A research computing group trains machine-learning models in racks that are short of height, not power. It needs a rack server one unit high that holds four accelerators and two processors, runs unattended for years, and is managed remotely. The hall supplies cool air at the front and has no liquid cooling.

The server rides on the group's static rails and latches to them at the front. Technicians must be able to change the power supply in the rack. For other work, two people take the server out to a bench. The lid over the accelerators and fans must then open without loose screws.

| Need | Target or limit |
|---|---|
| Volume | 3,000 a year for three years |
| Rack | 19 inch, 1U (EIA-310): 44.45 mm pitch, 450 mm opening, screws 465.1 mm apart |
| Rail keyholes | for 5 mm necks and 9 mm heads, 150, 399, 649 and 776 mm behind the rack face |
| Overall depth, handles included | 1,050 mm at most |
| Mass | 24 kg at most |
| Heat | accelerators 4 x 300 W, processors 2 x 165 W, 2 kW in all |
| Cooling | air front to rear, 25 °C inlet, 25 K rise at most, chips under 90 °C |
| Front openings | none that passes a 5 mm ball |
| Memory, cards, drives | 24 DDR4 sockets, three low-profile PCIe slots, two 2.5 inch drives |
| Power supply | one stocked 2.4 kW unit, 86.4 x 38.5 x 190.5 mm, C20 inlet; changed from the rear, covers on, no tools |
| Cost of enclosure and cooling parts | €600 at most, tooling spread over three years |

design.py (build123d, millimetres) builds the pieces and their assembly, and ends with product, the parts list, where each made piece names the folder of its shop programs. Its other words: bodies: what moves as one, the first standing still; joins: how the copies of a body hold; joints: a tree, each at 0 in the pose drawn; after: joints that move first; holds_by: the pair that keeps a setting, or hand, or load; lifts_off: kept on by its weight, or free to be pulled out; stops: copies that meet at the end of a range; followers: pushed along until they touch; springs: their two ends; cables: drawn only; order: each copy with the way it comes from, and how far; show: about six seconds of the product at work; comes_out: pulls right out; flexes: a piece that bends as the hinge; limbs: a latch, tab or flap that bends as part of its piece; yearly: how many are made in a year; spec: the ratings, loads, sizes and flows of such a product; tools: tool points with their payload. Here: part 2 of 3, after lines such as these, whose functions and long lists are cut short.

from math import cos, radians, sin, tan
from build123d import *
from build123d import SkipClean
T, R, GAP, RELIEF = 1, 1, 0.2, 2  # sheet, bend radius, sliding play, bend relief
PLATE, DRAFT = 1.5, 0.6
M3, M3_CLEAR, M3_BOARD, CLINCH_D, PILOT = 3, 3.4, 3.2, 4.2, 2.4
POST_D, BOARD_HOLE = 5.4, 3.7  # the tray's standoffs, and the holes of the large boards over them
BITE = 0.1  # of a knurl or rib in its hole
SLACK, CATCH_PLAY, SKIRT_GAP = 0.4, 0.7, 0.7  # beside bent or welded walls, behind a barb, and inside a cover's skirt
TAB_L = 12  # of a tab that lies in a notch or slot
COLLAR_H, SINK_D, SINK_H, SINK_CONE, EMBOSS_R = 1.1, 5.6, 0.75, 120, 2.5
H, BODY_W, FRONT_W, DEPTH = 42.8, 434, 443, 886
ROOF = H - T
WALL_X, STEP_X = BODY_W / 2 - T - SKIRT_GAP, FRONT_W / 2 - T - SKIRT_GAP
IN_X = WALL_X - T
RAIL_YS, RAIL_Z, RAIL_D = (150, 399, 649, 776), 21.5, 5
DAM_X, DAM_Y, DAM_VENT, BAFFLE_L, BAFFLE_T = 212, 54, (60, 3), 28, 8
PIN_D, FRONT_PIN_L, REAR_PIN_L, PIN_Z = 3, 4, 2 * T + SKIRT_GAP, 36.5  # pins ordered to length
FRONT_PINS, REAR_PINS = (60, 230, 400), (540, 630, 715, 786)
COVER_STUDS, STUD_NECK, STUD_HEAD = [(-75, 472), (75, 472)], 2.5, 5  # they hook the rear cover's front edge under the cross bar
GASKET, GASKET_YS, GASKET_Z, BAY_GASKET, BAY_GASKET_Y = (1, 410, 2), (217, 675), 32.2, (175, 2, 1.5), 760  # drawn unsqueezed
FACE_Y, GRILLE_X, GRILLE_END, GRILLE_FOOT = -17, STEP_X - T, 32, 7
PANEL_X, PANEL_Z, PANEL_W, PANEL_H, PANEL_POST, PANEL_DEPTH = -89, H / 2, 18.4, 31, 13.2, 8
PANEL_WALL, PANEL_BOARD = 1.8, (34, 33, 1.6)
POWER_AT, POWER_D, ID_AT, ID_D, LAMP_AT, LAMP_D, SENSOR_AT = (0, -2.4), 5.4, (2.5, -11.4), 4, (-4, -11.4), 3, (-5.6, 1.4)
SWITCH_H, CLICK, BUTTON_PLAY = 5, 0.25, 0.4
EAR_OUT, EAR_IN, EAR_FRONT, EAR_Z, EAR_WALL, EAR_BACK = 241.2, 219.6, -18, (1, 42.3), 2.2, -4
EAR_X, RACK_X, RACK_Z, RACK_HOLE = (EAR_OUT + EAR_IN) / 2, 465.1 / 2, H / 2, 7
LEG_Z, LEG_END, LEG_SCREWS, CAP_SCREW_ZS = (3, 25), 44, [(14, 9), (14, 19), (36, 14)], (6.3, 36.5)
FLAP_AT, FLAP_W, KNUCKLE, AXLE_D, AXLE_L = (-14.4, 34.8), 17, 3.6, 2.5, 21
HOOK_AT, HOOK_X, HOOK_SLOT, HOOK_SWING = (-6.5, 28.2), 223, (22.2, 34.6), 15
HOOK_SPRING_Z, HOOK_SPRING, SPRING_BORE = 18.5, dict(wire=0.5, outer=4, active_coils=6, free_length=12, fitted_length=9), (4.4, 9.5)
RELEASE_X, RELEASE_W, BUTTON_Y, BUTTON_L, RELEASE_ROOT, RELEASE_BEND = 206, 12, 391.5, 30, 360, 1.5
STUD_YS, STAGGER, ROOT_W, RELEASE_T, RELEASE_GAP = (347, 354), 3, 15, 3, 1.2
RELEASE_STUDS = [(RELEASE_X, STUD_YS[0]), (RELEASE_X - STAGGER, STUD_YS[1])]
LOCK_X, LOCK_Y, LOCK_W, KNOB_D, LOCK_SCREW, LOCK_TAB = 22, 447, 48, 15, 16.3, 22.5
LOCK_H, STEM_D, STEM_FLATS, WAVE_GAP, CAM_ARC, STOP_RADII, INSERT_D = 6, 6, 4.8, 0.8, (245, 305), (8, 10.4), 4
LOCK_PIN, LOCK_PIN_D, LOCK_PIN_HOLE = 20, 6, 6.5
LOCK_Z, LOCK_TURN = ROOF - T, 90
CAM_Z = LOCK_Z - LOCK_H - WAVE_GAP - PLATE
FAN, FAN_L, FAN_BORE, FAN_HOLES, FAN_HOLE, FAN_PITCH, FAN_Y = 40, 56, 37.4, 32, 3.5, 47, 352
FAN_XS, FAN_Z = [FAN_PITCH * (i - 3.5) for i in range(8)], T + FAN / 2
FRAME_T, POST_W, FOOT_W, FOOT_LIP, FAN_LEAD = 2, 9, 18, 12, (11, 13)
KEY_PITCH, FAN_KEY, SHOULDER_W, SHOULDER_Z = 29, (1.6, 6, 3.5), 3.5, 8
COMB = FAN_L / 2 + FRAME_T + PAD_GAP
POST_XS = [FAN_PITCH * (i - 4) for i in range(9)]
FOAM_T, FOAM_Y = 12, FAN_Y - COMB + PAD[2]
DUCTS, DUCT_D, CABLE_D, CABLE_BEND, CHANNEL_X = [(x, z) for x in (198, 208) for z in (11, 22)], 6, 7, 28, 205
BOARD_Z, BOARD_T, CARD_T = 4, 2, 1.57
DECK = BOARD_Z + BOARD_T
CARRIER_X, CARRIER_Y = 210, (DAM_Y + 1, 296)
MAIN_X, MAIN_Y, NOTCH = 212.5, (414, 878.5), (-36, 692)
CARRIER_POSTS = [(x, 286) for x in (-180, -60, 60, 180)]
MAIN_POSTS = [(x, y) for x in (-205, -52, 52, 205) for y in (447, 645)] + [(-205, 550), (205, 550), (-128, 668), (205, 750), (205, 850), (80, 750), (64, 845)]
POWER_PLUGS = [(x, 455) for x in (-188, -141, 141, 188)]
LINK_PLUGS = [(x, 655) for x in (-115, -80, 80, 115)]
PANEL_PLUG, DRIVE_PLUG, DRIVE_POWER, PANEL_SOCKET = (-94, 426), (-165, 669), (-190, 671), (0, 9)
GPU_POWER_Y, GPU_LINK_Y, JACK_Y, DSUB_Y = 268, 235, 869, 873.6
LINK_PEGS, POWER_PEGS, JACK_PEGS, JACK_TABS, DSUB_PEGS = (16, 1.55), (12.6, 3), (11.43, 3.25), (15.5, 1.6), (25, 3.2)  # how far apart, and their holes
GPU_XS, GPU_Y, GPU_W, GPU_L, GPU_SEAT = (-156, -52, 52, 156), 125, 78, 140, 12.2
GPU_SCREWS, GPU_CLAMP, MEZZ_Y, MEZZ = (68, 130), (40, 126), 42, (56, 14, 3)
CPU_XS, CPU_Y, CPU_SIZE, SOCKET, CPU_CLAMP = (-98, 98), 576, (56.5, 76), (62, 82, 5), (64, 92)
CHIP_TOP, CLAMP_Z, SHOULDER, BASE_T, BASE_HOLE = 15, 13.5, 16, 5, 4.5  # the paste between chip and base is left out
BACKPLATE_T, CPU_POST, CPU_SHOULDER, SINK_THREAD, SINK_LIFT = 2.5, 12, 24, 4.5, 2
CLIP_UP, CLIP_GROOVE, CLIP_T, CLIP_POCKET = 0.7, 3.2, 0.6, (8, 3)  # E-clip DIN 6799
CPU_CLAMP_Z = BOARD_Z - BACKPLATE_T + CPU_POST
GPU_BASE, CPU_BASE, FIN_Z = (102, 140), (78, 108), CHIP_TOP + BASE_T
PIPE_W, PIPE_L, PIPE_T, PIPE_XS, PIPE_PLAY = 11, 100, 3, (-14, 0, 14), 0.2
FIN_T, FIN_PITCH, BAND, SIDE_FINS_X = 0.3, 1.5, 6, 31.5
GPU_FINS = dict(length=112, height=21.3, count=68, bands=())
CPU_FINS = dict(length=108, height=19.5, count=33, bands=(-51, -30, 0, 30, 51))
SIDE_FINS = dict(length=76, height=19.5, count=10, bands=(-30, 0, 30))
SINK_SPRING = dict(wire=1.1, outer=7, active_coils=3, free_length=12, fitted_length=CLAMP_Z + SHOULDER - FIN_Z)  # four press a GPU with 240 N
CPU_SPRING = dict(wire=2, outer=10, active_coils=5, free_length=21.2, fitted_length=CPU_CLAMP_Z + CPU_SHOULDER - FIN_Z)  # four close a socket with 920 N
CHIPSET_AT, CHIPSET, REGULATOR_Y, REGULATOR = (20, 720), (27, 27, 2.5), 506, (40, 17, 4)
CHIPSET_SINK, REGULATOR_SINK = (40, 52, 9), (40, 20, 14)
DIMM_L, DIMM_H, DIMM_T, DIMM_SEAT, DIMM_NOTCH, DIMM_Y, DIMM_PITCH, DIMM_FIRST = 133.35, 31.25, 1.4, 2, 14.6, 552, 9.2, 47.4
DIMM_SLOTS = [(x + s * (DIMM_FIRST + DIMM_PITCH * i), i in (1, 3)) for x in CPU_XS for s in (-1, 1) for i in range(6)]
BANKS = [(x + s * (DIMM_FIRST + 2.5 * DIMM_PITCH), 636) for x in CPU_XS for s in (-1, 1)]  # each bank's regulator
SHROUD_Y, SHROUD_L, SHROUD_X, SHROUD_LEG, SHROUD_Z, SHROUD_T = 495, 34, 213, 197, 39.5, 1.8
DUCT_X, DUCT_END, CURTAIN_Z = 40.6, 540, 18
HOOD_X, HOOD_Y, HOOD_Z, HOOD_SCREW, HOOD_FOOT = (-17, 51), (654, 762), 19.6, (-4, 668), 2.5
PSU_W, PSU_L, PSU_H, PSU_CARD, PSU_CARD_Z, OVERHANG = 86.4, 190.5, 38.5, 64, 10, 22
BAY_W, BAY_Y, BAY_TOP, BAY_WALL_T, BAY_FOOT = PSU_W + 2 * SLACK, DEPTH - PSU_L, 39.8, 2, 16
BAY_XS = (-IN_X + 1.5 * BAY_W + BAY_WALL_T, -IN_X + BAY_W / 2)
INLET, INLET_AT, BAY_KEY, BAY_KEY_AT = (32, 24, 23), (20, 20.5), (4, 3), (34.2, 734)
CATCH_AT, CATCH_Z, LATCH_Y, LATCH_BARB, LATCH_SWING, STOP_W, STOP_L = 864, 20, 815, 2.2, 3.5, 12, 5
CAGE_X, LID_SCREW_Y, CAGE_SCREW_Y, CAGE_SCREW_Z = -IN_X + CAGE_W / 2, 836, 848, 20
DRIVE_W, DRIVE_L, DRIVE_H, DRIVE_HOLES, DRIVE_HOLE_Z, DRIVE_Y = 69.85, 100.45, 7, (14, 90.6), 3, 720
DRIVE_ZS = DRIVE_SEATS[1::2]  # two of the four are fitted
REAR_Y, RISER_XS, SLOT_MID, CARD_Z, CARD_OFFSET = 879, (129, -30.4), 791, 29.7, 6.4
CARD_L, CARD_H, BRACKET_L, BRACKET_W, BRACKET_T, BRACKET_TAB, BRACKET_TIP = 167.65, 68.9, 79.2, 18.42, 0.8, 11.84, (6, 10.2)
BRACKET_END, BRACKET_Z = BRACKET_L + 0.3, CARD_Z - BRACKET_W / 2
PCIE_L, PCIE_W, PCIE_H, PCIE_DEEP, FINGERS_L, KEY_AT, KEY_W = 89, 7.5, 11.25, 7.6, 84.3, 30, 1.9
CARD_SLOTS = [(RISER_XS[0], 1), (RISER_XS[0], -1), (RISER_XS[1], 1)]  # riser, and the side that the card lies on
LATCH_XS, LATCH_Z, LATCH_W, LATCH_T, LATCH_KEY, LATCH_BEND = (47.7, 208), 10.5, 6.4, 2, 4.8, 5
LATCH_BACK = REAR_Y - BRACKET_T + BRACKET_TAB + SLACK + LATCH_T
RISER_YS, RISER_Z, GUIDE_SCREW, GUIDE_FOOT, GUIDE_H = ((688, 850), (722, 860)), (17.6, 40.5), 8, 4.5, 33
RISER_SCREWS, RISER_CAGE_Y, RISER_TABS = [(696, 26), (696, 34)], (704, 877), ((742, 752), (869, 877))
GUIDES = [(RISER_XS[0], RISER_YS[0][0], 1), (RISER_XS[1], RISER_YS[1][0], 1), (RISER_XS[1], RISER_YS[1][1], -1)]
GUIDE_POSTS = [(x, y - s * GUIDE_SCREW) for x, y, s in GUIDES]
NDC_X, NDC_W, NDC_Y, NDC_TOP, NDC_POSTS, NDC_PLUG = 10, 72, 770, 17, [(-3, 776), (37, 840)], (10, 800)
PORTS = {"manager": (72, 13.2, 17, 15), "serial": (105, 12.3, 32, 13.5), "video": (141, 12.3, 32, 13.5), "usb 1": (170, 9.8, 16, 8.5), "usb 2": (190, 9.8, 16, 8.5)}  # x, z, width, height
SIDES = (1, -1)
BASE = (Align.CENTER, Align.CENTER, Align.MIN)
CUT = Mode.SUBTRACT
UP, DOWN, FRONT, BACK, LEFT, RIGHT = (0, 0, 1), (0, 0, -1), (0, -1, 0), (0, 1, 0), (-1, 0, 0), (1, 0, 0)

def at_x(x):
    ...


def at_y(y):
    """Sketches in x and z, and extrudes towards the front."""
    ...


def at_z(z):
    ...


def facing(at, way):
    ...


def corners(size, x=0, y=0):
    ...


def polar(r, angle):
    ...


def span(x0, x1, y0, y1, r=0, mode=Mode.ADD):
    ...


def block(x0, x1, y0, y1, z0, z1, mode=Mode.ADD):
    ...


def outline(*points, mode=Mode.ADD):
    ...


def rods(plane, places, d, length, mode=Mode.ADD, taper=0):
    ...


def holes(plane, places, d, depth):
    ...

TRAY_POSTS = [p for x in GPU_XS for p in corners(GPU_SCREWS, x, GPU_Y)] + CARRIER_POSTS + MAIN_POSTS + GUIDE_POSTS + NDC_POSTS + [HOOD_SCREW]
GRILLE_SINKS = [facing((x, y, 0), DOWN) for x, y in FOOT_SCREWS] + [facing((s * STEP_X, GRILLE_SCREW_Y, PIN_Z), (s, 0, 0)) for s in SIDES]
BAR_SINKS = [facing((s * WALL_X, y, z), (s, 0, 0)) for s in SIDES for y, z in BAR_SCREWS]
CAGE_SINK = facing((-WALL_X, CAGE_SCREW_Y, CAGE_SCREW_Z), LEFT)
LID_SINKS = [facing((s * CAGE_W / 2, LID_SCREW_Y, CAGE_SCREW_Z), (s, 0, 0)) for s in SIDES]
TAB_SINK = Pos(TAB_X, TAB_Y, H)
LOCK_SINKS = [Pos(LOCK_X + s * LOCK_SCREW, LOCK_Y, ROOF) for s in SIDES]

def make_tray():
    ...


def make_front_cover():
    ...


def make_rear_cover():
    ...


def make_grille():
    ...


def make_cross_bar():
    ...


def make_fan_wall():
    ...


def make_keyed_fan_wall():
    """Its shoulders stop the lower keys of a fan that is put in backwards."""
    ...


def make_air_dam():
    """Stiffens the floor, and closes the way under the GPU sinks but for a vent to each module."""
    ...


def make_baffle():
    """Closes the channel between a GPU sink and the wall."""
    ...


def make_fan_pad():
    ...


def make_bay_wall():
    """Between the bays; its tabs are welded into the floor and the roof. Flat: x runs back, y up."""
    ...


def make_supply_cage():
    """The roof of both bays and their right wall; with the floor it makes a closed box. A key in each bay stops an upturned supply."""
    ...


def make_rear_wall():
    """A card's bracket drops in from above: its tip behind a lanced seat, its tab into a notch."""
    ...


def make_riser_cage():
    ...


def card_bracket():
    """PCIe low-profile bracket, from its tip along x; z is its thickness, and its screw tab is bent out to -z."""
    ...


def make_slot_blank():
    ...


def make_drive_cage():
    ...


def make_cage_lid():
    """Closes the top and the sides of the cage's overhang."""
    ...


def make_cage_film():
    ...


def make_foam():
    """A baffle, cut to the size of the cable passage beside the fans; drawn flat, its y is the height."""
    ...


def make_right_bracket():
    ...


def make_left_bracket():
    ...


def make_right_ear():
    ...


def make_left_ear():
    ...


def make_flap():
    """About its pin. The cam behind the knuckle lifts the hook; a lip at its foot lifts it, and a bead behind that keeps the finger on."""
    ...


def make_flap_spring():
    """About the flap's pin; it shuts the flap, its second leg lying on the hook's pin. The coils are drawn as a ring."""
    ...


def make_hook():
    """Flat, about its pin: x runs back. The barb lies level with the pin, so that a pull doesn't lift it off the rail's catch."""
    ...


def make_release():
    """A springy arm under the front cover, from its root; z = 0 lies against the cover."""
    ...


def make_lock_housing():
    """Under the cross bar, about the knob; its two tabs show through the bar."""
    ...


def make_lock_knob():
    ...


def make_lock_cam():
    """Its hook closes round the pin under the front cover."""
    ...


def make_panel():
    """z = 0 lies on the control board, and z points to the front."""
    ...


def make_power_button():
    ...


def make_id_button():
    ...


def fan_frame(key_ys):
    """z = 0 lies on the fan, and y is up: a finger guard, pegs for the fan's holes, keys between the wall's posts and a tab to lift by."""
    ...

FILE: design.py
def make_fan_frame():
    return fan_frame([s * KEY_PITCH / 2 for s in SIDES])


def make_outlet_frame():
    """It has the upper keys only, and a notch for the fan's lead."""
    with BuildPart() as frame:
        add(fan_frame([KEY_PITCH / 2]))
        block(-FAN_LEAD[0] - 1.5, -FAN_LEAD[0] + 1.5, FAN_LEAD[1], FAN, 0, FRAME_T, CUT)
    return frame.part

def dimm_outline():
    span(-DIMM_L / 2, DIMM_L / 2, 0, DIMM_H)
    with Locations(*[(s * DIMM_L / 2, DIMM_NOTCH) for s in SIDES]):
        Rectangle(4.2, 3, mode=CUT)
    with Locations((5.6, 0)):
        Rectangle(1.5, 8, mode=CUT)


def make_dimm_blank():
    with BuildPart() as blank:
        with BuildSketch():
            dimm_outline()
        extrude(amount=DIMM_T / 2, both=True)
        with BuildSketch():
            span(-62, 62, DIMM_H - 1.2, DIMM_H)
            with Locations((0, DIMM_H - 12)), GridLocations(61.4, 1, 3, 1):
                Rectangle(1.2, 24)
        extrude(amount=3, both=True)
    return blank.part


def make_air_shroud():
    """Ducts the air to the processors, throttles the memory lanes and closes the cable channels; its tabs lie in the tray's walls."""
    under, half, leg = Plane((0, 0, SHROUD_Z), x_dir=RIGHT, z_dir=DOWN), SHROUD_L / 2, SHROUD_Z - DECK
    with BuildPart() as shroud:
        with BuildSketch(at_z(SHROUD_Z)):
            Rectangle(2 * SHROUD_X, SHROUD_L)
            Rectangle(2 * WALL_X, TAB_L)
            with Locations((0, 10 - half)), GridLocations(DIMM_PITCH, 1, 41, 1):
                Rectangle(6, 3, mode=CUT)
            with Locations(*[(x, -half) for x, _ in COVER_STUDS]):
                Rectangle(8, 12, mode=CUT)
        extrude(amount=SHROUD_T)
        with BuildSketch(under):
            span(-SHROUD_LEG, SHROUD_LEG, half - SHROUD_T, half)
        extrude(amount=3)
        with BuildSketch(under):
            span(-SHROUD_LEG, SHROUD_LEG, half - SHROUD_T, half)
            with Locations(*[(x, half) for x in CPU_XS]):
                Rectangle(2 * DUCT_X, SHROUD_L, mode=CUT)
        extrude(amount=SHROUD_Z - CURTAIN_Z, taper=DRAFT)
        for s in SIDES:
            with BuildSketch(under):
                span(s * (SHROUD_LEG - 1), s * (SHROUD_LEG + 1), -half, half)
                span(s * SHROUD_LEG, s * SHROUD_X, -half, 2 - half)
                for x in CPU_XS:
                    span(x + s * DUCT_X - 1, x + s * DUCT_X + 1, SHROUD_Y - DUCT_END, half)
            extrude(amount=leg, taper=DRAFT)
            with BuildSketch(at_y(half)):
                outline(*[(s * (CHANNEL_X + x), z) for x, z in ((-4, DECK), (4, DECK), (3.5, 26), (-3.5, 26))])
            extrude(amount=2, mode=CUT)
    return shroud.part


def make_chipset_hood():
    under = Plane((0, 0, HOOD_Z - SHROUD_T), x_dir=RIGHT, z_dir=DOWN)
    with BuildPart() as hood:
        with BuildSketch(at_z(HOOD_Z - SHROUD_T)):
            span(*HOOD_X, *HOOD_Y)
        extrude(amount=SHROUD_T)
        with BuildSketch(under):
            span(HOOD_X[0], HOOD_X[0] + SHROUD_T, -HOOD_Y[0], -HOOD_Y[0] - 50)
            span(HOOD_X[1] - SHROUD_T, HOOD_X[1], -HOOD_Y[0], -HOOD_Y[1])
            with Locations((HOOD_SCREW[0], -HOOD_SCREW[1])):
                Circle(5.8)
        extrude(amount=HOOD_Z - SHROUD_T - DECK, taper=DRAFT)
        rods(at_z(DECK + HOOD_FOOT), [HOOD_SCREW], 8, HOOD_Z, CUT, -DRAFT)
        holes(at_z(DECK), [HOOD_SCREW], M3_CLEAR, HOOD_FOOT)
    return hood.part


def make_riser_guide():
    """Stands on the main board; the riser's edge at y = 0 runs down its groove."""
    with BuildPart() as guide:
        with BuildSketch():
            span(-4, 4, -GUIDE_SCREW - 4, 2.5, 1)
            with Locations((0, -GUIDE_SCREW)):
                Circle(M3_CLEAR / 2, mode=CUT)
        extrude(amount=GUIDE_FOOT, taper=DRAFT)
        with BuildSketch(at_z(GUIDE_FOOT)):
            span(-3.5, 3.5, -2.6, 2.3)
            span(-0.9, 0.9, -0.1, 3, mode=CUT)
        extrude(amount=GUIDE_H - GUIDE_FOOT, taper=DRAFT)
    return guide.part

def make_card_latch():
    """Screwed on behind the rear wall; z points to the front. Its barb springs over a bracket's tab, and a finger draws it back."""
    half, wall, barb = LATCH_W / 2, LATCH_BACK - REAR_Y - T, BRACKET_Z + BRACKET_W + GAP - LATCH_Z
    with BuildPart() as latch:
        with BuildSketch(at_x(-half)):
            outline((0, 0), (barb + 1, 0), (barb + 1, -3), (barb + 2.4, -3), (barb + 2.4, LATCH_T - 1), (barb + 0.4, LATCH_T + 1.5), (barb, LATCH_T + 1.5), (barb, LATCH_T), (0, LATCH_T))
        extrude(amount=LATCH_W)
        Cylinder(half, LATCH_T, align=BASE)
        with BuildSketch(at_z(LATCH_T)):
            Circle(half)
            span(-0.9, 0.9, 0, LATCH_KEY + 1.2)
        extrude(amount=wall - LATCH_T, taper=DRAFT)
        block(-0.75, 0.75, LATCH_KEY - 1, LATCH_KEY + 1, wall, wall + T)
        rods(Plane.XY, [(0, 0)], M3_CLEAR, wall, CUT, -DRAFT)
    return latch.part


def sink_base(size, clamp):
    with BuildPart() as base:
        Box(*size, BASE_T, align=BASE)
        with BuildSketch(at_z(BASE_T - PIPE_T)):
            with Locations(*[(x, 0) for x in PIPE_XS]):
                SlotOverall(PIPE_L + PIPE_PLAY, PIPE_W + PIPE_PLAY, rotation=90)
        extrude(amount=PIPE_T, mode=CUT)
        holes(Plane.XY, corners(clamp), BASE_HOLE, BASE_T)
        holes(Plane.XY, corners(clamp), *CLIP_POCKET)
    return base.part


def make_gpu_base():
    return sink_base(GPU_BASE, GPU_CLAMP)


def make_cpu_base():
    return sink_base(CPU_BASE, CPU_CLAMP)


def fin_stack(length, height, count, bands):
    """Zipper fins: air runs along x, the plates are stacked along z about z = 0."""
    width = (count - 1) * FIN_PITCH + FIN_T
    with BuildPart() as stack:
        with BuildSketch(at_x(-length / 2)):
            span(0, height, -width / 2, width / 2)
            with Locations((FIN_T, 0)), GridLocations(1, FIN_PITCH, 1, count - 1):
                Rectangle(height if bands else height - 2 * FIN_T, FIN_PITCH - FIN_T, align=(Align.MIN, Align.CENTER), mode=CUT)
        extrude(amount=length)
        for x in bands:
            block(x - BAND / 2, x + BAND / 2, height - FIN_T, height, -width / 2, width / 2)
    return stack.part


def make_gpu_fins():
    return fin_stack(**GPU_FINS)


def make_cpu_fins():
    return fin_stack(**CPU_FINS)


def make_side_fins():
    return fin_stack(**SIDE_FINS)


def extruded_sink(width, length, height):
    with BuildPart() as sink:
        with BuildSketch(at_y(length / 2)):
            span(-width / 2, width / 2, 0, 2.5)
            with Locations((0, height / 2)), GridLocations((width - 1.2) / 9, 1, 10, 1):
                Rectangle(1.2, height)
        extrude(amount=length)
    return sink.part


def make_chipset_sink():
    return extruded_sink(*CHIPSET_SINK)


def make_regulator_sink():
    return extruded_sink(*REGULATOR_SINK)


def make_backplate():
    with BuildPart() as plate:
        with BuildSketch():
            RectangleRounded(CPU_CLAMP[0] + 20, CPU_CLAMP[1] + 14, 4)
        extrude(amount=BACKPLATE_T)
        holes(Plane.XY, corners(CPU_CLAMP), CLINCH_D, BACKPLATE_T)
    return plate.part


def make_spring(wire, outer, fitted_length, **coils):
    with BuildPart() as spring:
        Cylinder(outer / 2, fitted_length, align=BASE)
        Cylinder(outer / 2 - wire, fitted_length, align=BASE, mode=CUT)
    return spring.part


MAIN_OUTLINE = [(-MAIN_X, MAIN_Y[0]), (MAIN_X, MAIN_Y[0]), (MAIN_X, MAIN_Y[1]), (NOTCH[0], MAIN_Y[1]), NOTCH, (-MAIN_X, NOTCH[1])]
MAIN_HOLES = [p for p in TRAY_POSTS if p[1] > MAIN_Y[0]]
CARRIER_HOLES = [p for p in TRAY_POSTS if p[1] < MAIN_Y[0]]
CPU_POSTS = [p for x in CPU_XS for p in corners(CPU_CLAMP, x, CPU_Y)]
GPU_POSTS = [p for x in GPU_XS for p in corners(GPU_CLAMP, x, GPU_Y)]
CARRIER_OUTLINE = [(-CARRIER_X, CARRIER_Y[0]), (CARRIER_X, CARRIER_Y[0]), (CARRIER_X, CARRIER_Y[1]), (-CARRIER_X, CARRIER_Y[1])]


def riser_outline(front, rear):
    """In y and z; the tongue carries PCIe x16 fingers."""
    a, b, low = SLOT_MID - FINGERS_L / 2, SLOT_MID + FINGERS_L / 2, DECK + PCIE_H - PCIE_DEEP
    key = [(SLOT_MID + KEY_AT + s * KEY_W / 2, z) for s, z in ((-1, low), (-1, RISER_Z[0]), (1, RISER_Z[0]), (1, low))]
    return [(front, RISER_Z[0]), (a, RISER_Z[0]), (a, low), *key, (b, low), (b, RISER_Z[0]), (rear, RISER_Z[0]), (rear, RISER_Z[1]), (front, RISER_Z[1])]


def board(points, thickness, *drilled):
    with BuildPart() as bare:
        with BuildSketch() as shape:
            outline(*points)
            fillet(shape.vertices(), 0.8)
        extrude(amount=thickness)
        for places, d in drilled:
            holes(Plane.XY, places, d, thickness)
    return bare.part


def pegs(places, apart, d):
    return [(x + s * apart / 2, y) for x, y in places for s in SIDES], d


def make_main_board():
    jack, dsubs = PORTS["manager"][0], [(PORTS[port][0], DSUB_Y) for port in ("serial", "video")]
    return board(MAIN_OUTLINE, BOARD_T, (MAIN_HOLES, BOARD_HOLE), (CPU_POSTS, BASE_HOLE), pegs([*LINK_PLUGS, DRIVE_PLUG], *LINK_PEGS), pegs(POWER_PLUGS, *POWER_PEGS),
                 pegs([(jack, JACK_Y)], *JACK_PEGS), pegs([(jack, JACK_Y - 3.05)], *JACK_TABS), pegs(dsubs, *DSUB_PEGS))


def make_gpu_carrier():
    power_pegs = [(x, GPU_POWER_Y + s * POWER_PEGS[0] / 2) for x in GPU_XS for s in SIDES], POWER_PEGS[1]
    return board(CARRIER_OUTLINE, BOARD_T, (CARRIER_HOLES, BOARD_HOLE), pegs([(x, GPU_LINK_Y) for x in GPU_XS], *LINK_PEGS), power_pegs)


def make_twin_riser():
    return board(riser_outline(*RISER_YS[0]), CARD_T, (RISER_SCREWS, M3_BOARD))


def make_single_riser():
    return board(riser_outline(*RISER_YS[1]), CARD_T)


def make_control_board():
    a, b, c, d = corners(PANEL_BOARD)
    return board([a, b, d, c], PANEL_BOARD[2], ([(s * PANEL_POST, 0) for s in SIDES], M3_BOARD))


# Bought parts
def turned(*steps, bore=0):
    """A round part from (diameter, from z, to z)."""
    with BuildPart() as part:
        for d, low, high in steps:
            rods(at_z(low), [(0, 0)], d, high - low)
        if bore:
            Cylinder(bore / 2, 100, mode=CUT)
    return part.part


def cross_recess(top, depth):
    with Locations((0, 0, top)):
        Box(2.8, 0.7, 2 * depth, mode=CUT)
        Box(0.7, 2.8, 2 * depth, mode=CUT)


def make_pan_screw(length, d=M3):
    with BuildPart() as screw:
        add(turned((d, -length, 0), (5.6, 0, 2.4)))
        fillet(screw.edges().sort_by(Axis.Z)[-1], 1.2)
        cross_recess(2.4, 1.2)
    return screw.part


def make_flush_screw(length):
    with BuildPart() as screw:
        add(turned((M3, -length, 0)))
        with Locations((0, 0, -SINK_H)):
            Cone(M3 / 2, SINK_D / 2, SINK_H, align=BASE)
        cross_recess(0, 0.9)
    return screw.part


def make_shoulder_screw(shoulder, spring):
    """A step under its head guides the spring; a clip in its groove keeps it in the sink."""
    groove, pilot = CLIP_UP + CLIP_T + 0.05, spring["outer"] - 2 * spring["wire"] - SLACK
    with BuildPart() as screw:
        add(turned((M3, -SINK_THREAD, 0), (4, 0, CLIP_UP), (CLIP_GROOVE, CLIP_UP, groove), (4, groove, shoulder), (pilot, shoulder - spring["fitted_length"] + SINK_LIFT, shoulder),
                   (spring["outer"], shoulder, shoulder + 3)))
        with BuildSketch(at_z(shoulder + 1.5)):
            RegularPolygon(1, 6, major_radius=False)
        extrude(amount=1.5, mode=CUT)
    return screw.part


def make_clip():
    with BuildPart() as clip:
        add(turned((7, 0, CLIP_T), bore=CLIP_GROOVE))
        block(0, 4, -1.35, 1.35, 0, CLIP_T, CUT)
    return clip.part


def make_flush_pin(d, hole, length):
    return turned((hole + BITE, 0, T), (d, T, length))


def make_captive_screw():
    """Its retainer and the retracted screw inside are drawn as one."""
    with BuildPart() as screw:
        add(turned((RACK_HOLE + BITE, -PLATE, 0), (9.4, 0, 11)))
        cross_recess(11, 1.5)
    return screw.part


def make_nut():
    with BuildPart() as nut:
        with BuildSketch():
            RegularPolygon(2.75, 6, major_radius=False)
            Circle(M3 / 2, mode=CUT)
        extrude(amount=2.4)
        add(turned((5.2, 2.4, 4), bore=M3))  # nylon insert
    return nut.part


def make_wave_washer(t=0.2):
    wave = (WAVE_GAP - t) / 2
    rims = [Edge.make_spline([(*polar(r, a), wave + wave * cos(radians(3 * a))) for a in range(0, 360, 10)], periodic=True) for r in (3.3, 5.4)]
    with BuildPart() as washer:
        extrude(Face.make_surface_from_curves(*rims), t, dir=UP)
    return washer.part


def make_switch():
    with BuildPart() as switch:
        Box(6, 6, 3.5, align=BASE)
        with GridLocations(1, 4.5, 1, 2):
            Box(9, 0.7, 0.3, align=BASE)
        holes(at_z(2.7 - CLICK), [(0, 0)], 3.7, 2)
    return switch.part


def make_fan():
    with BuildPart() as fan:
        with BuildSketch(at_z(-FAN_L / 2)):
            RectangleRounded(FAN, FAN, 3)
            Circle(FAN_BORE / 2, mode=CUT)
            with Locations(*corners((FAN_HOLES, FAN_HOLES))):
                Circle(FAN_HOLE / 2, mode=CUT)
        extrude(amount=FAN_L)
        with BuildSketch(at_z(-FAN_L / 2)):
            Circle(10)
            with PolarLocations(14, 3):
                Rectangle(10, 1.5)
        extrude(amount=8)
        rods(at_z(-FAN_L / 2), [(0, 0)], 3, 40)
    return fan.part


def make_fan_rotor():
    """Its two counter-rotating stages are drawn as one."""
    with BuildPart() as rotor:
        with PolarLocations(13.5, 5), Locations(Location((0, 0, 17), (40, 0, 0))):
            Box(12, 1, 18)
        Cylinder(FAN_BORE / 2 - 0.6, 2 * FAN_L, mode=Mode.INTERSECT)
        add(turned((20, 8.4 - FAN_L / 2, FAN_L / 2 - 1)))
        holes(at_z(-FAN_L / 2), [(0, 0)], 3.1, 40.2)
    return rotor.part


def make_gpu():
    """From the carrier's face."""
    with BuildPart() as gpu:
        block(-GPU_W / 2, GPU_W / 2, -GPU_L / 2, GPU_L / 2, MEZZ[2], GPU_SEAT - DECK)
        block(-20, 20, -20, 20, MEZZ[2], CHIP_TOP - DECK)
        rods(Plane.XY, corners(GPU_SCREWS), 6, MEZZ[2])
        rods(at_z(0.5), corners(GPU_CLAMP), 6, CLAMP_Z - DECK - 0.5)
        holes(Plane.XY, corners(GPU_SCREWS), M3_CLEAR, CHIP_TOP)
        holes(Plane.XY, corners(GPU_CLAMP), M3, CHIP_TOP)
    return gpu.part


def make_box(size):
    with BuildPart() as box:
        Box(*size, align=BASE)
    return box.part


def make_socket():
    with BuildPart() as socket:
        Box(*SOCKET, align=BASE)
        with Locations((0, 0, 3)):
            Box(CPU_SIZE[0] + GAP, CPU_SIZE[1] + GAP, 3, align=BASE, mode=CUT)
    return socket.part


def make_processor():
    with BuildPart() as processor:
        Box(*CPU_SIZE, 2.5, align=BASE)
        Box(50, 68, CHIP_TOP - DECK - 3, align=BASE)
    return processor.part


def make_heat_pipe():
    with BuildPart() as pipe:
        with BuildSketch():
            SlotOverall(PIPE_L, PIPE_W, rotation=90)
        extrude(amount=PIPE_T)
    return pipe.part


def make_dimm_socket():
    """Its swinging end latches are drawn shut and in one with it."""
    end, notch = DIMM_L / 2 + 0.1, DIMM_SEAT + DIMM_NOTCH - 1.5
    with BuildPart() as socket:
        block(-3.25, 3.25, -71, 71, 0, 6)
        block(-DIMM_T / 2, DIMM_T / 2, -end, end, DIMM_SEAT, 6, CUT)
        with BuildSketch(at_x(-2.5)):
            for s in SIDES:
                outline((s * end, 6), (s * end, notch), (s * (end - 0.7), notch), (s * end, notch + 2.5), (s * 71, notch + 5), (s * (end + 1.5), notch), (s * (end + 1.5), 6))
        extrude(amount=5)
    return socket.part


def make_dimm():
    with BuildPart() as dimm:
        with BuildSketch():
            dimm_outline()
        extrude(amount=DIMM_T / 2, both=True)
        with BuildSketch():
            with Locations((0, 18)), GridLocations(13.5, 1, 9, 1):
                Rectangle(9, 20)
        extrude(amount=1.8, both=True)
    return dimm.part


def make_pcie_slot():
    with BuildPart() as slot:
        Box(PCIE_W, PCIE_L, PCIE_H, align=BASE)
        with Locations((0, 0, PCIE_H - PCIE_DEEP)):
            Box(CARD_T - 0.04, FINGERS_L + 0.4, PCIE_DEEP, align=BASE, mode=CUT)
        with Locations((0, KEY_AT, 0)):
            Box(PCIE_W, KEY_W - 0.12, PCIE_H - 1, align=BASE)
    return slot.part


def make_card(tall):
    """From its riser's middle along x, about the bracket's middle in z; tall is the height of its parts. Its ports are left off."""
    edge, rear, low = CARD_T / 2 + PCIE_H - PCIE_DEEP, REAR_Y - BRACKET_T, -CARD_OFFSET - CARD_T / 2
    with BuildPart() as card:
        block(edge + 8.3, edge + CARD_H, rear - CARD_L, rear, low, low + CARD_T)
        block(edge, edge + 9, SLOT_MID - FINGERS_L / 2, SLOT_MID + FINGERS_L / 2, low, low + CARD_T)
        block(edge, edge + 8.3, SLOT_MID + KEY_AT - KEY_W / 2, SLOT_MID + KEY_AT + KEY_W / 2, low, low + CARD_T, CUT)
        with Locations((edge + 38, rear - 90, low)), GridLocations(25, 1, 2, 1):
            Box(22, 80, CARD_T + tall, align=BASE)
        with BuildSketch(at_z(low - 1)):
            with Locations((edge + 38, rear - 70)), GridLocations(22, 30, 2, 3):
                Rectangle(10, 10)
        extrude(amount=1)
        add(facing((0, REAR_Y, 0), FRONT) * card_bracket())
    return card.part


def make_network_card():
    with BuildPart() as card:
        block(NDC_X - NDC_W / 2, NDC_X + NDC_W / 2, NDC_Y, REAR_Y - 2, NDC_TOP - 1.6, NDC_TOP)
        block(NDC_X - 33, NDC_X + 33, REAR_Y - 22, REAR_Y + T, 6.5, 19.5)
        with Locations((*NDC_PLUG, DECK + MEZZ[2])):
            Box(*MEZZ[:2], 7, align=BASE)
        rods(at_z(DECK), NDC_POSTS, 6, 10)
        holes(at_z(DECK), NDC_POSTS, M3_CLEAR, H)
        with BuildSketch(at_y(REAR_Y + T)):  # four RJ45 jacks, 11.9 x 6.8
            with Locations((NDC_X, 12)), GridLocations(16, 1, 4, 1):
                Rectangle(11.9, 6.8)
                Rectangle(6.3, 6, align=(Align.CENTER, Align.MIN))
        extrude(amount=14, mode=CUT)
    return card.part


def make_drive():
    with BuildPart() as drive:
        block(-DRIVE_W / 2, DRIVE_W / 2, 0, DRIVE_L, 0, DRIVE_H)
        block(-16, 30, 0, 5, 0.8, 6.2, CUT)
        block(-12, 26, 0.5, 5, 2.9, 4.1)
        for x in -DRIVE_W / 2, DRIVE_W / 2 - 4:
            holes(at_x(x), [(y, DRIVE_HOLE_Z) for y in DRIVE_HOLES], M3, 4)
    return drive.part


def make_supply_connector():
    with BuildPart() as connector:
        block(-PSU_CARD / 2 - 4, PSU_CARD / 2 + 4, -14, 0, 0, 9.6)
        with BuildSketch(at_y(-10)):
            with Locations((0, PSU_CARD_Z + 0.8 - DECK)):
                Rectangle(PSU_CARD + 0.6, 1.8)
        extrude(amount=-10, mode=CUT)
        chamfer(connector.faces().sort_by(Axis.Y)[-1].inner_wires()[0].edges(), 1.8)
    return connector.part


def make_supply():
    """Its case, with the air passage through it; the inside and the earthing fingers are left out."""
    half, top = PSU_W / 2, T + PSU_H
    with BuildPart() as supply:
        block(-half, half, BAY_Y, DEPTH, T, top)
        fillet(supply.edges().filter_by(Axis.Y), R)
        block(BAY_KEY_AT[0] - 3, BAY_KEY_AT[0] + 3, BAY_Y, BAY_KEY_AT[1] + 4, top - 4, top, CUT)  # keyway
        block(-half + 1, half - 13, BAY_Y + 1, DEPTH - 26, 15, top - 1, CUT)
        with BuildSketch(at_y(BAY_Y + 1)):
            with Locations((-6, 27)), GridLocations(14.4, 11.4, 5, 2):
                Rectangle(13, 10)
        extrude(amount=1, mode=CUT)
        with BuildSketch(at_y(DEPTH)):  # the fan's outlet
            with Locations((-23.5, T + PSU_H / 2)):
                Circle(18)
                Circle(13.6, mode=CUT)
                Circle(12.4)
                Circle(8, mode=CUT)
                Rectangle(1.5, 36, mode=CUT)
                Rectangle(36, 1.5, mode=CUT)
        extrude(amount=27, mode=CUT)
        block(-PSU_CARD / 2, PSU_CARD / 2, BAY_Y - 12.5, BAY_Y, PSU_CARD_Z, PSU_CARD_Z + 1.6)
        block(INLET_AT[0] - INLET[1] / 2, INLET_AT[0] + INLET[1] / 2, DEPTH - INLET[2], DEPTH, INLET_AT[1] - INLET[0] / 2, INLET_AT[1] + INLET[0] / 2, CUT)
        with BuildSketch(at_x(-3)):  # handle
            span(DEPTH - 10, DEPTH + OVERHANG, 3, top - 2, 9)
            span(DEPTH - 10, DEPTH + OVERHANG - 5, 8, top - 7, 5, CUT)
        extrude(amount=7)
        with BuildSketch(at_z(CATCH_Z - 5.2)):  # room for the latch
            outline((half, LATCH_Y - 3), (half - 1.5, LATCH_Y - 3), (half - 1.5, LATCH_Y), (half - 1.5 - (DEPTH - LATCH_Y) * sin(radians(LATCH_SWING)), DEPTH), (half, DEPTH))
        extrude(amount=10.4, mode=CUT)
    return supply.part


def make_cord_strap():
    """Hook-and-loop tape that ties the cord to the handle; drawn wound up on it."""
    top = T + PSU_H
    with BuildPart() as strap:
        with BuildSketch(at_y(DEPTH + 11)):
            span(-5, 6, top - 9, top, 2)
            span(-3, 4, top - 7, top - 2, mode=CUT)
        extrude(amount=9)
    return strap.part


def make_inlet():
    """IEC 60320 C20: a recess of 29 x 21, pins 6 x 2, 13 apart, the earth 8 aside and 3 longer."""
    with BuildPart() as inlet:
        Box(*INLET, align=BASE)
        block(-14.5, 14.5, -10.5, 10.5, 3, INLET[2], CUT)
        for x, y, length in (-6.5, -4, 15), (6.5, -4, 15), (0, 4, 18):
            block(x - 3, x + 3, y - 1, y + 1, 3, 3 + length)
    return inlet.part


def make_supply_latch():
    """A steel leaf and its plastic thumb pad, drawn as one."""
    half = PSU_W / 2
    with BuildPart() as latch:
        with BuildSketch(at_z(CATCH_Z - 5)):
            span(half - 0.8, half, LATCH_Y, DEPTH + 16)
            span(half - 1.5, half, LATCH_Y - 3, LATCH_Y)
            span(half - 4, half, DEPTH + 4, DEPTH + 16)
            outline((half, CATCH_AT - 8), (half + LATCH_BARB, CATCH_AT - 2.5), (half + LATCH_BARB, CATCH_AT - CATCH_PLAY), (half, CATCH_AT - CATCH_PLAY))
        extrude(amount=10)
    return latch.part


# Places
ON_PANEL = facing((PANEL_X, FACE_Y + PANEL_DEPTH, PANEL_Z), FRONT)
ALONG_Y = Plane(origin=(0, 0, 0), x_dir=BACK, z_dir=RIGHT).location  # stands a flat piece up, its x running back
SINKS = [(x, GPU_Y) for x in GPU_XS] + [(x, CPU_Y) for x in CPU_XS]
CARD_PLACES = [Pos(x, 0, CARD_Z) * Rot(0, 0 if s > 0 else 180, 0) for x, s in CARD_SLOTS]
LATCH_PLACES = [facing((x, LATCH_BACK, LATCH_Z), FRONT) for x in LATCH_XS]
FAN_WALLS = [Pos(0, FAN_Y, 0) * Rot(0, 0, a) * Pos(0, COMB, 0) for a in (180, 0)]

GUIDE_PLACES = [Pos(x, y, DECK) * Rot(0, 0, 0 if s > 0 else 180) for x, y, s in GUIDES]
DIMM_Z = DECK + DIMM_SEAT

if __name__ == "__main__":
    short_screw, screw, guide_screw, flush_screw = make_pan_screw(4), make_pan_screw(5), make_pan_screw(10), make_flush_screw(4)
    gpu_screw, long_screw, lock_washer = make_pan_screw(12), make_pan_screw(16), turned((6, 0, 0.4), bore=M3_BOARD)
    standoff, tall_standoff = turned((POST_D + BITE, 0, T), (POST_D, T, BOARD_Z), bore=M3), turned((CLINCH_D, 0, CPU_POST), bore=M3)
    rail_stud, cover_pin = turned((RAIL_D + BITE, -T, 0), (7, 0, 0.8), (RAIL_D, 0.8, 3), (9, 3, 4.5)), make_flush_pin(PIN_D, PIN_D, FRONT_PIN_L)
    short_pin, cover_stud = make_flush_pin(PIN_D, PIN_D, REAR_PIN_L), turned((POST_D + BITE, 0, T), (STUD_NECK, T, 2 * T + GAP), (STUD_HEAD, 2 * T + GAP, 3.1))
    axle, stud, gasket, regulator, regulator_sink = turned((AXLE_D, 0, AXLE_L)), turned((M3, 0, 10)), make_box(GASKET), make_box(REGULATOR), make_regulator_sink()
    foam, pad, baffle, flap, flap_spring, hook, release = make_foam(), make_fan_pad(), make_baffle(), make_flap(), make_flap_spring(), make_hook(), make_release()
    fan, rotor, inlet_frame, outlet_frame, switch, plunger = make_fan(), make_fan_rotor(), make_fan_frame(), make_outlet_frame(), make_switch(), turned((3.5, 2.7, SWITCH_H))
    gpu, gpu_base, gpu_fins, cpu_base, cpu_fins, side_fins = make_gpu(), make_gpu_base(), make_gpu_fins(), make_cpu_base(), make_cpu_fins(), make_side_fins()
    pipe, shoulder_screw, sink_spring, hook_spring = make_heat_pipe(), make_shoulder_screw(SHOULDER, SINK_SPRING), make_spring(**SINK_SPRING), make_spring(**HOOK_SPRING)
    cpu_screw, cpu_spring, clip = make_shoulder_screw(CPU_SHOULDER, CPU_SPRING), make_spring(**CPU_SPRING), make_clip()
    socket, processor, backplate, mezzanine = make_socket(), make_processor(), make_backplate(), make_box(MEZZ)
    dimm_socket, dimm, dimm_blank, pcie_slot, guide = make_dimm_socket(), make_dimm(), make_dimm_blank(), make_pcie_slot(), make_riser_guide()
    card_latch, drive, connector, nut, captive = make_card_latch(), make_drive(), make_supply_connector(), make_nut(), make_captive_screw()
    assembly = Compound(children=[
        Location() * make_tray(),  # Tray-1
        Location() * make_front_cover(),  # Front cover-1
        Location() * make_rear_cover(),  # Rear cover-1
        Location() * make_grille(),  # Grille-1
        Location() * make_cross_bar(),  # Cross bar-1
        Location() * make_rear_wall(),  # Rear wall-1
        FAN_WALLS[0] * make_fan_wall(),  # Fan wall-1
        FAN_WALLS[1] * make_keyed_fan_wall(),  # Keyed fan wall-1
        *[wall * facing((x, 0, FAN_Z), FRONT) * pad for wall in FAN_WALLS for x in POST_XS],  # Fan pad
        Location() * make_air_dam(),  # Air dam-1
        *[facing((s * IN_X, CARRIER_Y[0] + BAFFLE_L / 2, (DECK + ROOF) / 2), (-s, 0, 0)) * baffle for s in SIDES],  # Baffle
        Pos((sum(BAY_XS) - BAY_WALL_T) / 2, 0, 0) * ALONG_Y * make_bay_wall(),  # Bay wall-1
        Location() * make_supply_cage(),  # Supply cage-1
        *[Pos(x, y, 0) * standoff for x, y in TRAY_POSTS],  # Standoff
        *[facing((s * WALL_X, y, RAIL_Z), (s, 0, 0)) * rail_stud for s in SIDES for y in RAIL_YS],  # Rail stud
        *[facing((s * FRONT_W / 2, y, PIN_Z), (-s, 0, 0)) * cover_pin for s in SIDES for y in FRONT_PINS],  # Cover pin
        *[facing((s * BODY_W / 2, y, PIN_Z), (-s, 0, 0)) * short_pin for s in SIDES for y in REAR_PINS],  # Short cover pin
        *[facing((x, y, H), DOWN) * cover_stud for x, y in COVER_STUDS],  # Cover stud
        *[Pos(s * (w / 2 - T - GASKET[0] / 2), y, GASKET_Z) * gasket for w, y in zip((FRONT_W, BODY_W), GASKET_YS) for s in SIDES],  # Seam gasket
        facing((sum(BAY_XS) / 2, BAY_GASKET_Y, ROOF), DOWN) * make_box(BAY_GASKET),  # Bay gasket-1
        *[place * flush_screw for place in GRILLE_SINKS + BAR_SINKS + [Pos(CAGE_X, 0, 0) * p for p in LID_SINKS] + [CAGE_SINK, TAB_SINK]],  # Flush screw
        Location() * make_right_bracket(),  # Right bracket-1
        Location() * make_left_bracket(),  # Left bracket-1
        *[facing((s * (WALL_X + PLATE), y, z), (s, 0, 0)) * lock_washer for s in SIDES for y, z in LEG_SCREWS],  # Earthing washer
        *[facing((s * (WALL_X + PLATE + 0.4), y, z), (s, 0, 0)) * screw for s in SIDES for y, z in LEG_SCREWS],  # Bracket screw
        Location() * make_right_ear(),  # Right ear-1
        Location() * make_left_ear(),  # Left ear-1
        *[facing((s * RACK_X, EAR_BACK, z), FRONT) * short_screw for s in SIDES for z in CAP_SCREW_ZS],  # Ear screw
        *[facing((s * RACK_X, -PLATE, RACK_Z), FRONT) * captive for s in SIDES],  # Captive screw
        *[Pos(s * EAR_X, *FLAP_AT) * flap for s in SIDES],  # Flap
        *[Pos(s * EAR_X, *FLAP_AT) * flap_spring for s in SIDES],  # Flap spring
        *[Pos(s * HOOK_X - PLATE / 2, *HOOK_AT) * ALONG_Y * hook for s in SIDES],  # Hook
        *[facing((s * HOOK_X, -PLATE, HOOK_SPRING_Z), FRONT) * hook_spring for s in SIDES],  # Hook spring
        *[facing((s * EAR_X - AXLE_L / 2, *at), RIGHT) * axle for s in SIDES for at in (HOOK_AT, FLAP_AT)],  # Ear pin
        ON_PANEL * make_panel(),  # Control panel-1
        ON_PANEL * Pos(0, 0, -PANEL_BOARD[2]) * make_control_board(),  # Control board-1
        ON_PANEL * Pos(*POWER_AT, SWITCH_H) * make_power_button(),  # Power button-1
        ON_PANEL * Pos(*ID_AT, SWITCH_H) * make_id_button(),  # ID button-1
        ON_PANEL * Pos(*LAMP_AT) * turned((LAMP_D + BITE, 2, PANEL_DEPTH)),  # Light pipe-1
        *[ON_PANEL * Pos(*at) * switch for at in (POWER_AT, ID_AT)],  # Switch
        *[ON_PANEL * Pos(*at) * plunger for at in (POWER_AT, ID_AT)],  # Switch plunger
        *[facing((PANEL_X + s * PANEL_POST, FACE_Y + T, PANEL_Z), BACK) * turned((M3, 0, 16), (4.5, 0, 0.8)) for s in SIDES],  # Panel stud
        *[ON_PANEL * facing((s * PANEL_POST, 0, -PANEL_BOARD[2]), DOWN) * nut for s in SIDES],  # Panel nut
        *[Pos(s * RELEASE_X, RELEASE_ROOT, ROOF) * release for s in SIDES],  # Release
        *[facing((s * x, y, H), DOWN) * stud for s in SIDES for x, y in RELEASE_STUDS],  # Release stud
        *[facing((s * x, y, ROOF - RELEASE_GAP - RELEASE_T), DOWN) * nut for s in SIDES for x, y in RELEASE_STUDS],  # Release nut
        facing((LOCK_X, LOCK_Y - LOCK_PIN, H), DOWN) * make_flush_pin(LOCK_PIN_D, LOCK_PIN_HOLE, 12),  # Lock pin-1
        Pos(LOCK_X, LOCK_Y, LOCK_Z) * make_lock_housing(),  # Lock housing-1
        Pos(LOCK_X, LOCK_Y, LOCK_Z) * Rot(0, 0, LOCK_TURN) * make_lock_knob(),  # Lock knob-1
        Pos(LOCK_X, LOCK_Y, CAM_Z) * Rot(0, 0, LOCK_TURN) * make_lock_cam(),  # Lock cam-1
        Pos(LOCK_X, LOCK_Y, CAM_Z + PLATE) * make_wave_washer(),  # Wave washer-1
        Pos(LOCK_X, LOCK_Y, CAM_Z - 0.5) * turned((7, 0, 0.5), bore=M3_BOARD),  # Cam washer-1
        facing((LOCK_X, LOCK_Y, CAM_Z - 0.5), DOWN) * make_pan_screw(6.5, 2.9),  # Cam screw-1
        *[place * Pos(0, 0, -T) * turned((INSERT_D, -4, 0), bore=M3) for place in LOCK_SINKS],  # Lock insert
        *[place * flush_screw for place in LOCK_SINKS],  # Lock screw
        *[facing((x, FAN_Y, FAN_Z), FRONT) * fan for x in FAN_XS],  # Fan
        *[facing((x, FAN_Y, FAN_Z), FRONT) * rotor for x in FAN_XS],  # Fan rotor
        *[facing((x, FAN_Y - FAN_L / 2, FAN_Z), FRONT) * inlet_frame for x in FAN_XS],  # Fan frame
        *[facing((x, FAN_Y + FAN_L / 2, FAN_Z), BACK) * Rot(0, 0, 180) * outlet_frame for x in FAN_XS],  # Outlet frame
        *[Pos(0, FOAM_Y + FOAM_T / 2, 0) * Rot(0, 0, a) * at_y(FOAM_T / 2).location * foam for a in (0, 180)],  # Foam
        Pos(0, 0, BOARD_Z) * make_gpu_carrier(),  # GPU carrier-1
        Pos(0, 0, BOARD_Z) * make_main_board(),  # Main board-1
        *[Pos(x, y, DECK) * screw for x, y in CARRIER_POSTS + MAIN_POSTS],  # Board screw
        *[Pos(x, y, DECK) * mezzanine for x, y in [(x, GPU_Y + s * MEZZ_Y) for x in GPU_XS for s in SIDES] + [NDC_PLUG]],  # Mezzanine connector
        *[Pos(x, GPU_Y, DECK) * gpu for x in GPU_XS],  # GPU module
        *[Pos(*at, GPU_SEAT) * gpu_screw for x in GPU_XS for at in corners(GPU_SCREWS, x, GPU_Y)],  # GPU screw
        *[Pos(x, GPU_Y, CHIP_TOP) * gpu_base for x in GPU_XS],  # GPU sink base
        *[Pos(x, GPU_Y, FIN_Z) * ALONG_Y * gpu_fins for x in GPU_XS],  # GPU fins
        *[Pos(x, CPU_Y, BOARD_Z - BACKPLATE_T) * backplate for x in CPU_XS],  # Backplate
        *[Pos(x, y, BOARD_Z - BACKPLATE_T) * tall_standoff for x, y in CPU_POSTS],  # Backplate standoff
        *[Pos(x, CPU_Y, DECK) * socket for x in CPU_XS],  # Processor socket
        *[Pos(x, CPU_Y, DECK + 3) * processor for x in CPU_XS],  # Processor
        *[Pos(x, CPU_Y, CHIP_TOP) * cpu_base for x in CPU_XS],  # CPU sink base
        *[Pos(x, CPU_Y, FIN_Z) * ALONG_Y * cpu_fins for x in CPU_XS],  # CPU fins
        *[Pos(x + s * SIDE_FINS_X, CPU_Y, FIN_Z) * ALONG_Y * side_fins for x in CPU_XS for s in SIDES],  # Side fins
        *[Pos(x + dx, y, FIN_Z - PIPE_T) * pipe for x, y in SINKS for dx in PIPE_XS],  # Heat pipe
        *[Pos(x, y, FIN_Z) * sink_spring for x, y in GPU_POSTS],  # Sink spring
        *[Pos(x, y, CLAMP_Z) * shoulder_screw for x, y in GPU_POSTS],  # Sink screw
        *[Pos(x, y, FIN_Z) * cpu_spring for x, y in CPU_POSTS],  # CPU spring
        *[Pos(x, y, CPU_CLAMP_Z) * cpu_screw for x, y in CPU_POSTS],  # CPU screw
        *[Pos(x, y, z + CLIP_UP) * clip for posts, z in ((GPU_POSTS, CLAMP_Z), (CPU_POSTS, CPU_CLAMP_Z)) for x, y in posts],  # Sink clip
        Pos(*CHIPSET_AT, DECK) * make_box(CHIPSET),  # Chipset-1
        Pos(*CHIPSET_AT, DECK + CHIPSET[2]) * make_chipset_sink(),  # Chipset sink-1
        *[Pos(x, REGULATOR_Y, DECK) * regulator for x in CPU_XS],  # Regulator
        *[Pos(x, y, DECK) * regulator for x, y in BANKS],  # Memory regulator
        *[Pos(x, y, DECK + REGULATOR[2]) * regulator_sink for x, y in [(x, REGULATOR_Y) for x in CPU_XS] + BANKS],  # Regulator sink
        Location() * make_chipset_hood(),  # Chipset hood-1
        *[Pos(x, DIMM_Y, DECK) * dimm_socket for x, _ in DIMM_SLOTS],  # DIMM socket
        *[Pos(x, DIMM_Y, DIMM_Z) * ALONG_Y * dimm for x, filled in DIMM_SLOTS if filled],  # DIMM
        *[Pos(x, DIMM_Y, DIMM_Z) * ALONG_Y * dimm_blank for x, filled in DIMM_SLOTS if not filled],  # DIMM blank
        Pos(0, SHROUD_Y, 0) * make_air_shroud(),  # Air shroud-1
        *[Pos(x, SLOT_MID, DECK) * pcie_slot for x in RISER_XS],  # PCIe slot
        *[place * facing((CARD_T / 2, SLOT_MID, -CARD_OFFSET), RIGHT) * Rot(0, 0, -90) * pcie_slot for place in CARD_PLACES],  # PCIe slot
        Pos(RISER_XS[0] - CARD_T / 2, 0, 0) * ALONG_Y * make_twin_riser(),  # Twin riser-1
        Pos(RISER_XS[1] - CARD_T / 2, 0, 0) * ALONG_Y * make_single_riser(),  # Single riser-1
        Location() * make_riser_cage(),  # Riser cage-1
        *[facing((RISER_XS[0] + CARD_T / 2, y, z), RIGHT) * screw for y, z in RISER_SCREWS],  # Riser screw
        GUIDE_PLACES[0] * guide,  # Blue guide-1
        *[place * guide for place in GUIDE_PLACES[1:]],  # Riser guide

        *[Pos(x, y, DECK + GUIDE_FOOT) * guide_screw for x, y in GUIDE_POSTS],  # Guide screw
        Pos(*HOOD_SCREW, DECK + HOOD_FOOT) * make_pan_screw(8),  # Hood screw-1
        CARD_PLACES[0] * make_card(4),  # Boot card-1
        CARD_PLACES[1] * make_card(10),  # Adapter card-1
        CARD_PLACES[2] * facing((0, REAR_Y, 0), FRONT) * make_slot_blank(),  # Slot blank-1
        *[place * card_latch for place in LATCH_PLACES],  # Card latch
        *[place * Rot(180, 0, 0) * long_screw for place in LATCH_PLACES],  # Latch screw
        Location() * make_network_card(),  # Network card-1
        *[Pos(x, y, NDC_TOP) * long_screw for x, y in NDC_POSTS],  # Network screw
        *[Pos(x, NOTCH[1], DECK) * connector for x in BAY_XS],  # Supply connector
        Pos(BAY_XS[0], 0, 0) * make_supply(),  # Supply-1
        facing((BAY_XS[0] + INLET_AT[0], DEPTH - INLET[2], INLET_AT[1]), BACK) * Rot(0, 0, 90) * make_inlet(),  # Supply inlet-1
        Pos(BAY_XS[0], 0, 0) * make_supply_latch(),  # Supply latch-1
        Pos(BAY_XS[0], 0, 0) * make_cord_strap(),  # Cord strap-1
        Pos(CAGE_X, 0, 0) * make_drive_cage(),  # Drive cage-1
        Pos(CAGE_X, 0, 0) * make_cage_lid(),  # Cage lid-1
        Pos(BAY_XS[1], 0, BAY_TOP + T) * make_cage_film(),  # Cage film-1
        *[Pos(CAGE_X, DRIVE_Y, z) * drive for z in DRIVE_ZS],  # Drive
        *[facing((CAGE_X + s * ((DRIVE_W + SLACK) / 2 + T), DRIVE_Y + y, z + DRIVE_HOLE_Z), (s, 0, 0)) * short_screw for s in SIDES for y in DRIVE_HOLES for z in DRIVE_ZS],  # Drive screw
    ])


def copies(name, last, first=1):
    return [f"{name}-{i}" for i in range(first, last + 1)]


def put(names, way=UP, travel=50):
    return {"put": [names] if isinstance(names, str) else names, "from": way, "travel": travel}


def led(name, *moves):
    return {"put": [name], "path": moves}


def built(name, *steps):
    return {"group": name, "steps": [{"put": steps[0]}, *steps[1:]]}


def made(material, finish, *names):
    return {name: {"folder": name.lower().replace(" ", "_"), "material": material, "finish": finish, **tapped(TAPPED.get(name))} for name in names}


def bought(name, finish, material, grams, **more):
    return {"bought": name, "finish": finish, "material": material, "grams": grams, **more}


def thread(male, start, end):
    return {"male": male, "d": M3, "pitch": 0.5, "from": start, "to": end}


def tapped(places):
    return {"threads": [thread(False, tuple((p * Pos(0, 0, COLLAR_H)).position), tuple((p * Pos(0, 0, -T)).position)) for p in places]} if places else {}


def cable(d, finish, *points):
    return {"d": d, "finish": finish, "through": [["frame", at, way] for at, way in points]}


def power_lead(plug, duct, gpu):
    """From a right-angle header of the main board, through the foam, to one on the GPU carrier; plugs are left off."""
    side = 1 if gpu > 0 else -1
    x, z, inward = side * duct[0], duct[1], (-side, 0, 0)
    return cable(CABLE_D, "black rubber", ((plug[0], plug[1] - PLUG_MOUTH, PLUG_Z), FRONT), *[((x, y, z), FRONT) for y in (FAN_Y + COMB, GPU_POWER_Y + CABLE_BEND)],
                 ((x - side * CABLE_BEND, GPU_POWER_Y, z), inward), ((gpu + side * PLUG_MOUTH, GPU_POWER_Y, PLUG_Z), inward))


def link_lead(plug, duct, gpu):
    """It leaves its right-angle plugs level, and runs along a side channel; an inner GPU's lies over the outer one's. Plugs are left off."""
    side = 1 if gpu > 0 else -1
    x, z, high, outward, inward = side * duct[0], duct[1], LINK_Z + duct[1] - DUCTS[0][1], (side, 0, 0), (-side, 0, 0)
    return cable(CABLE_D, "grey rubber", ((*plug, LINK_Z), outward), *[((side * at, plug[1], high), outward) for at in (abs(plug[0]) + 40, CHANNEL_X - CABLE_BEND)],
                 ((side * CHANNEL_X, plug[1] - CABLE_BEND, high), FRONT), *[((side * CHANNEL_X, y, (z + DUCTS[1][1]) / 2 - 2), FRONT) for y in (CPU_Y, SHROUD_Y)],
                 *[((x, y, z), FRONT) for y in (FAN_Y + COMB, FOAM_Y - 4)], ((x, GPU_LINK_Y + CABLE_BEND, high), FRONT),
                 ((x - side * CABLE_BEND, GPU_LINK_Y, high), inward), ((gpu, GPU_LINK_Y, LINK_Z), inward))
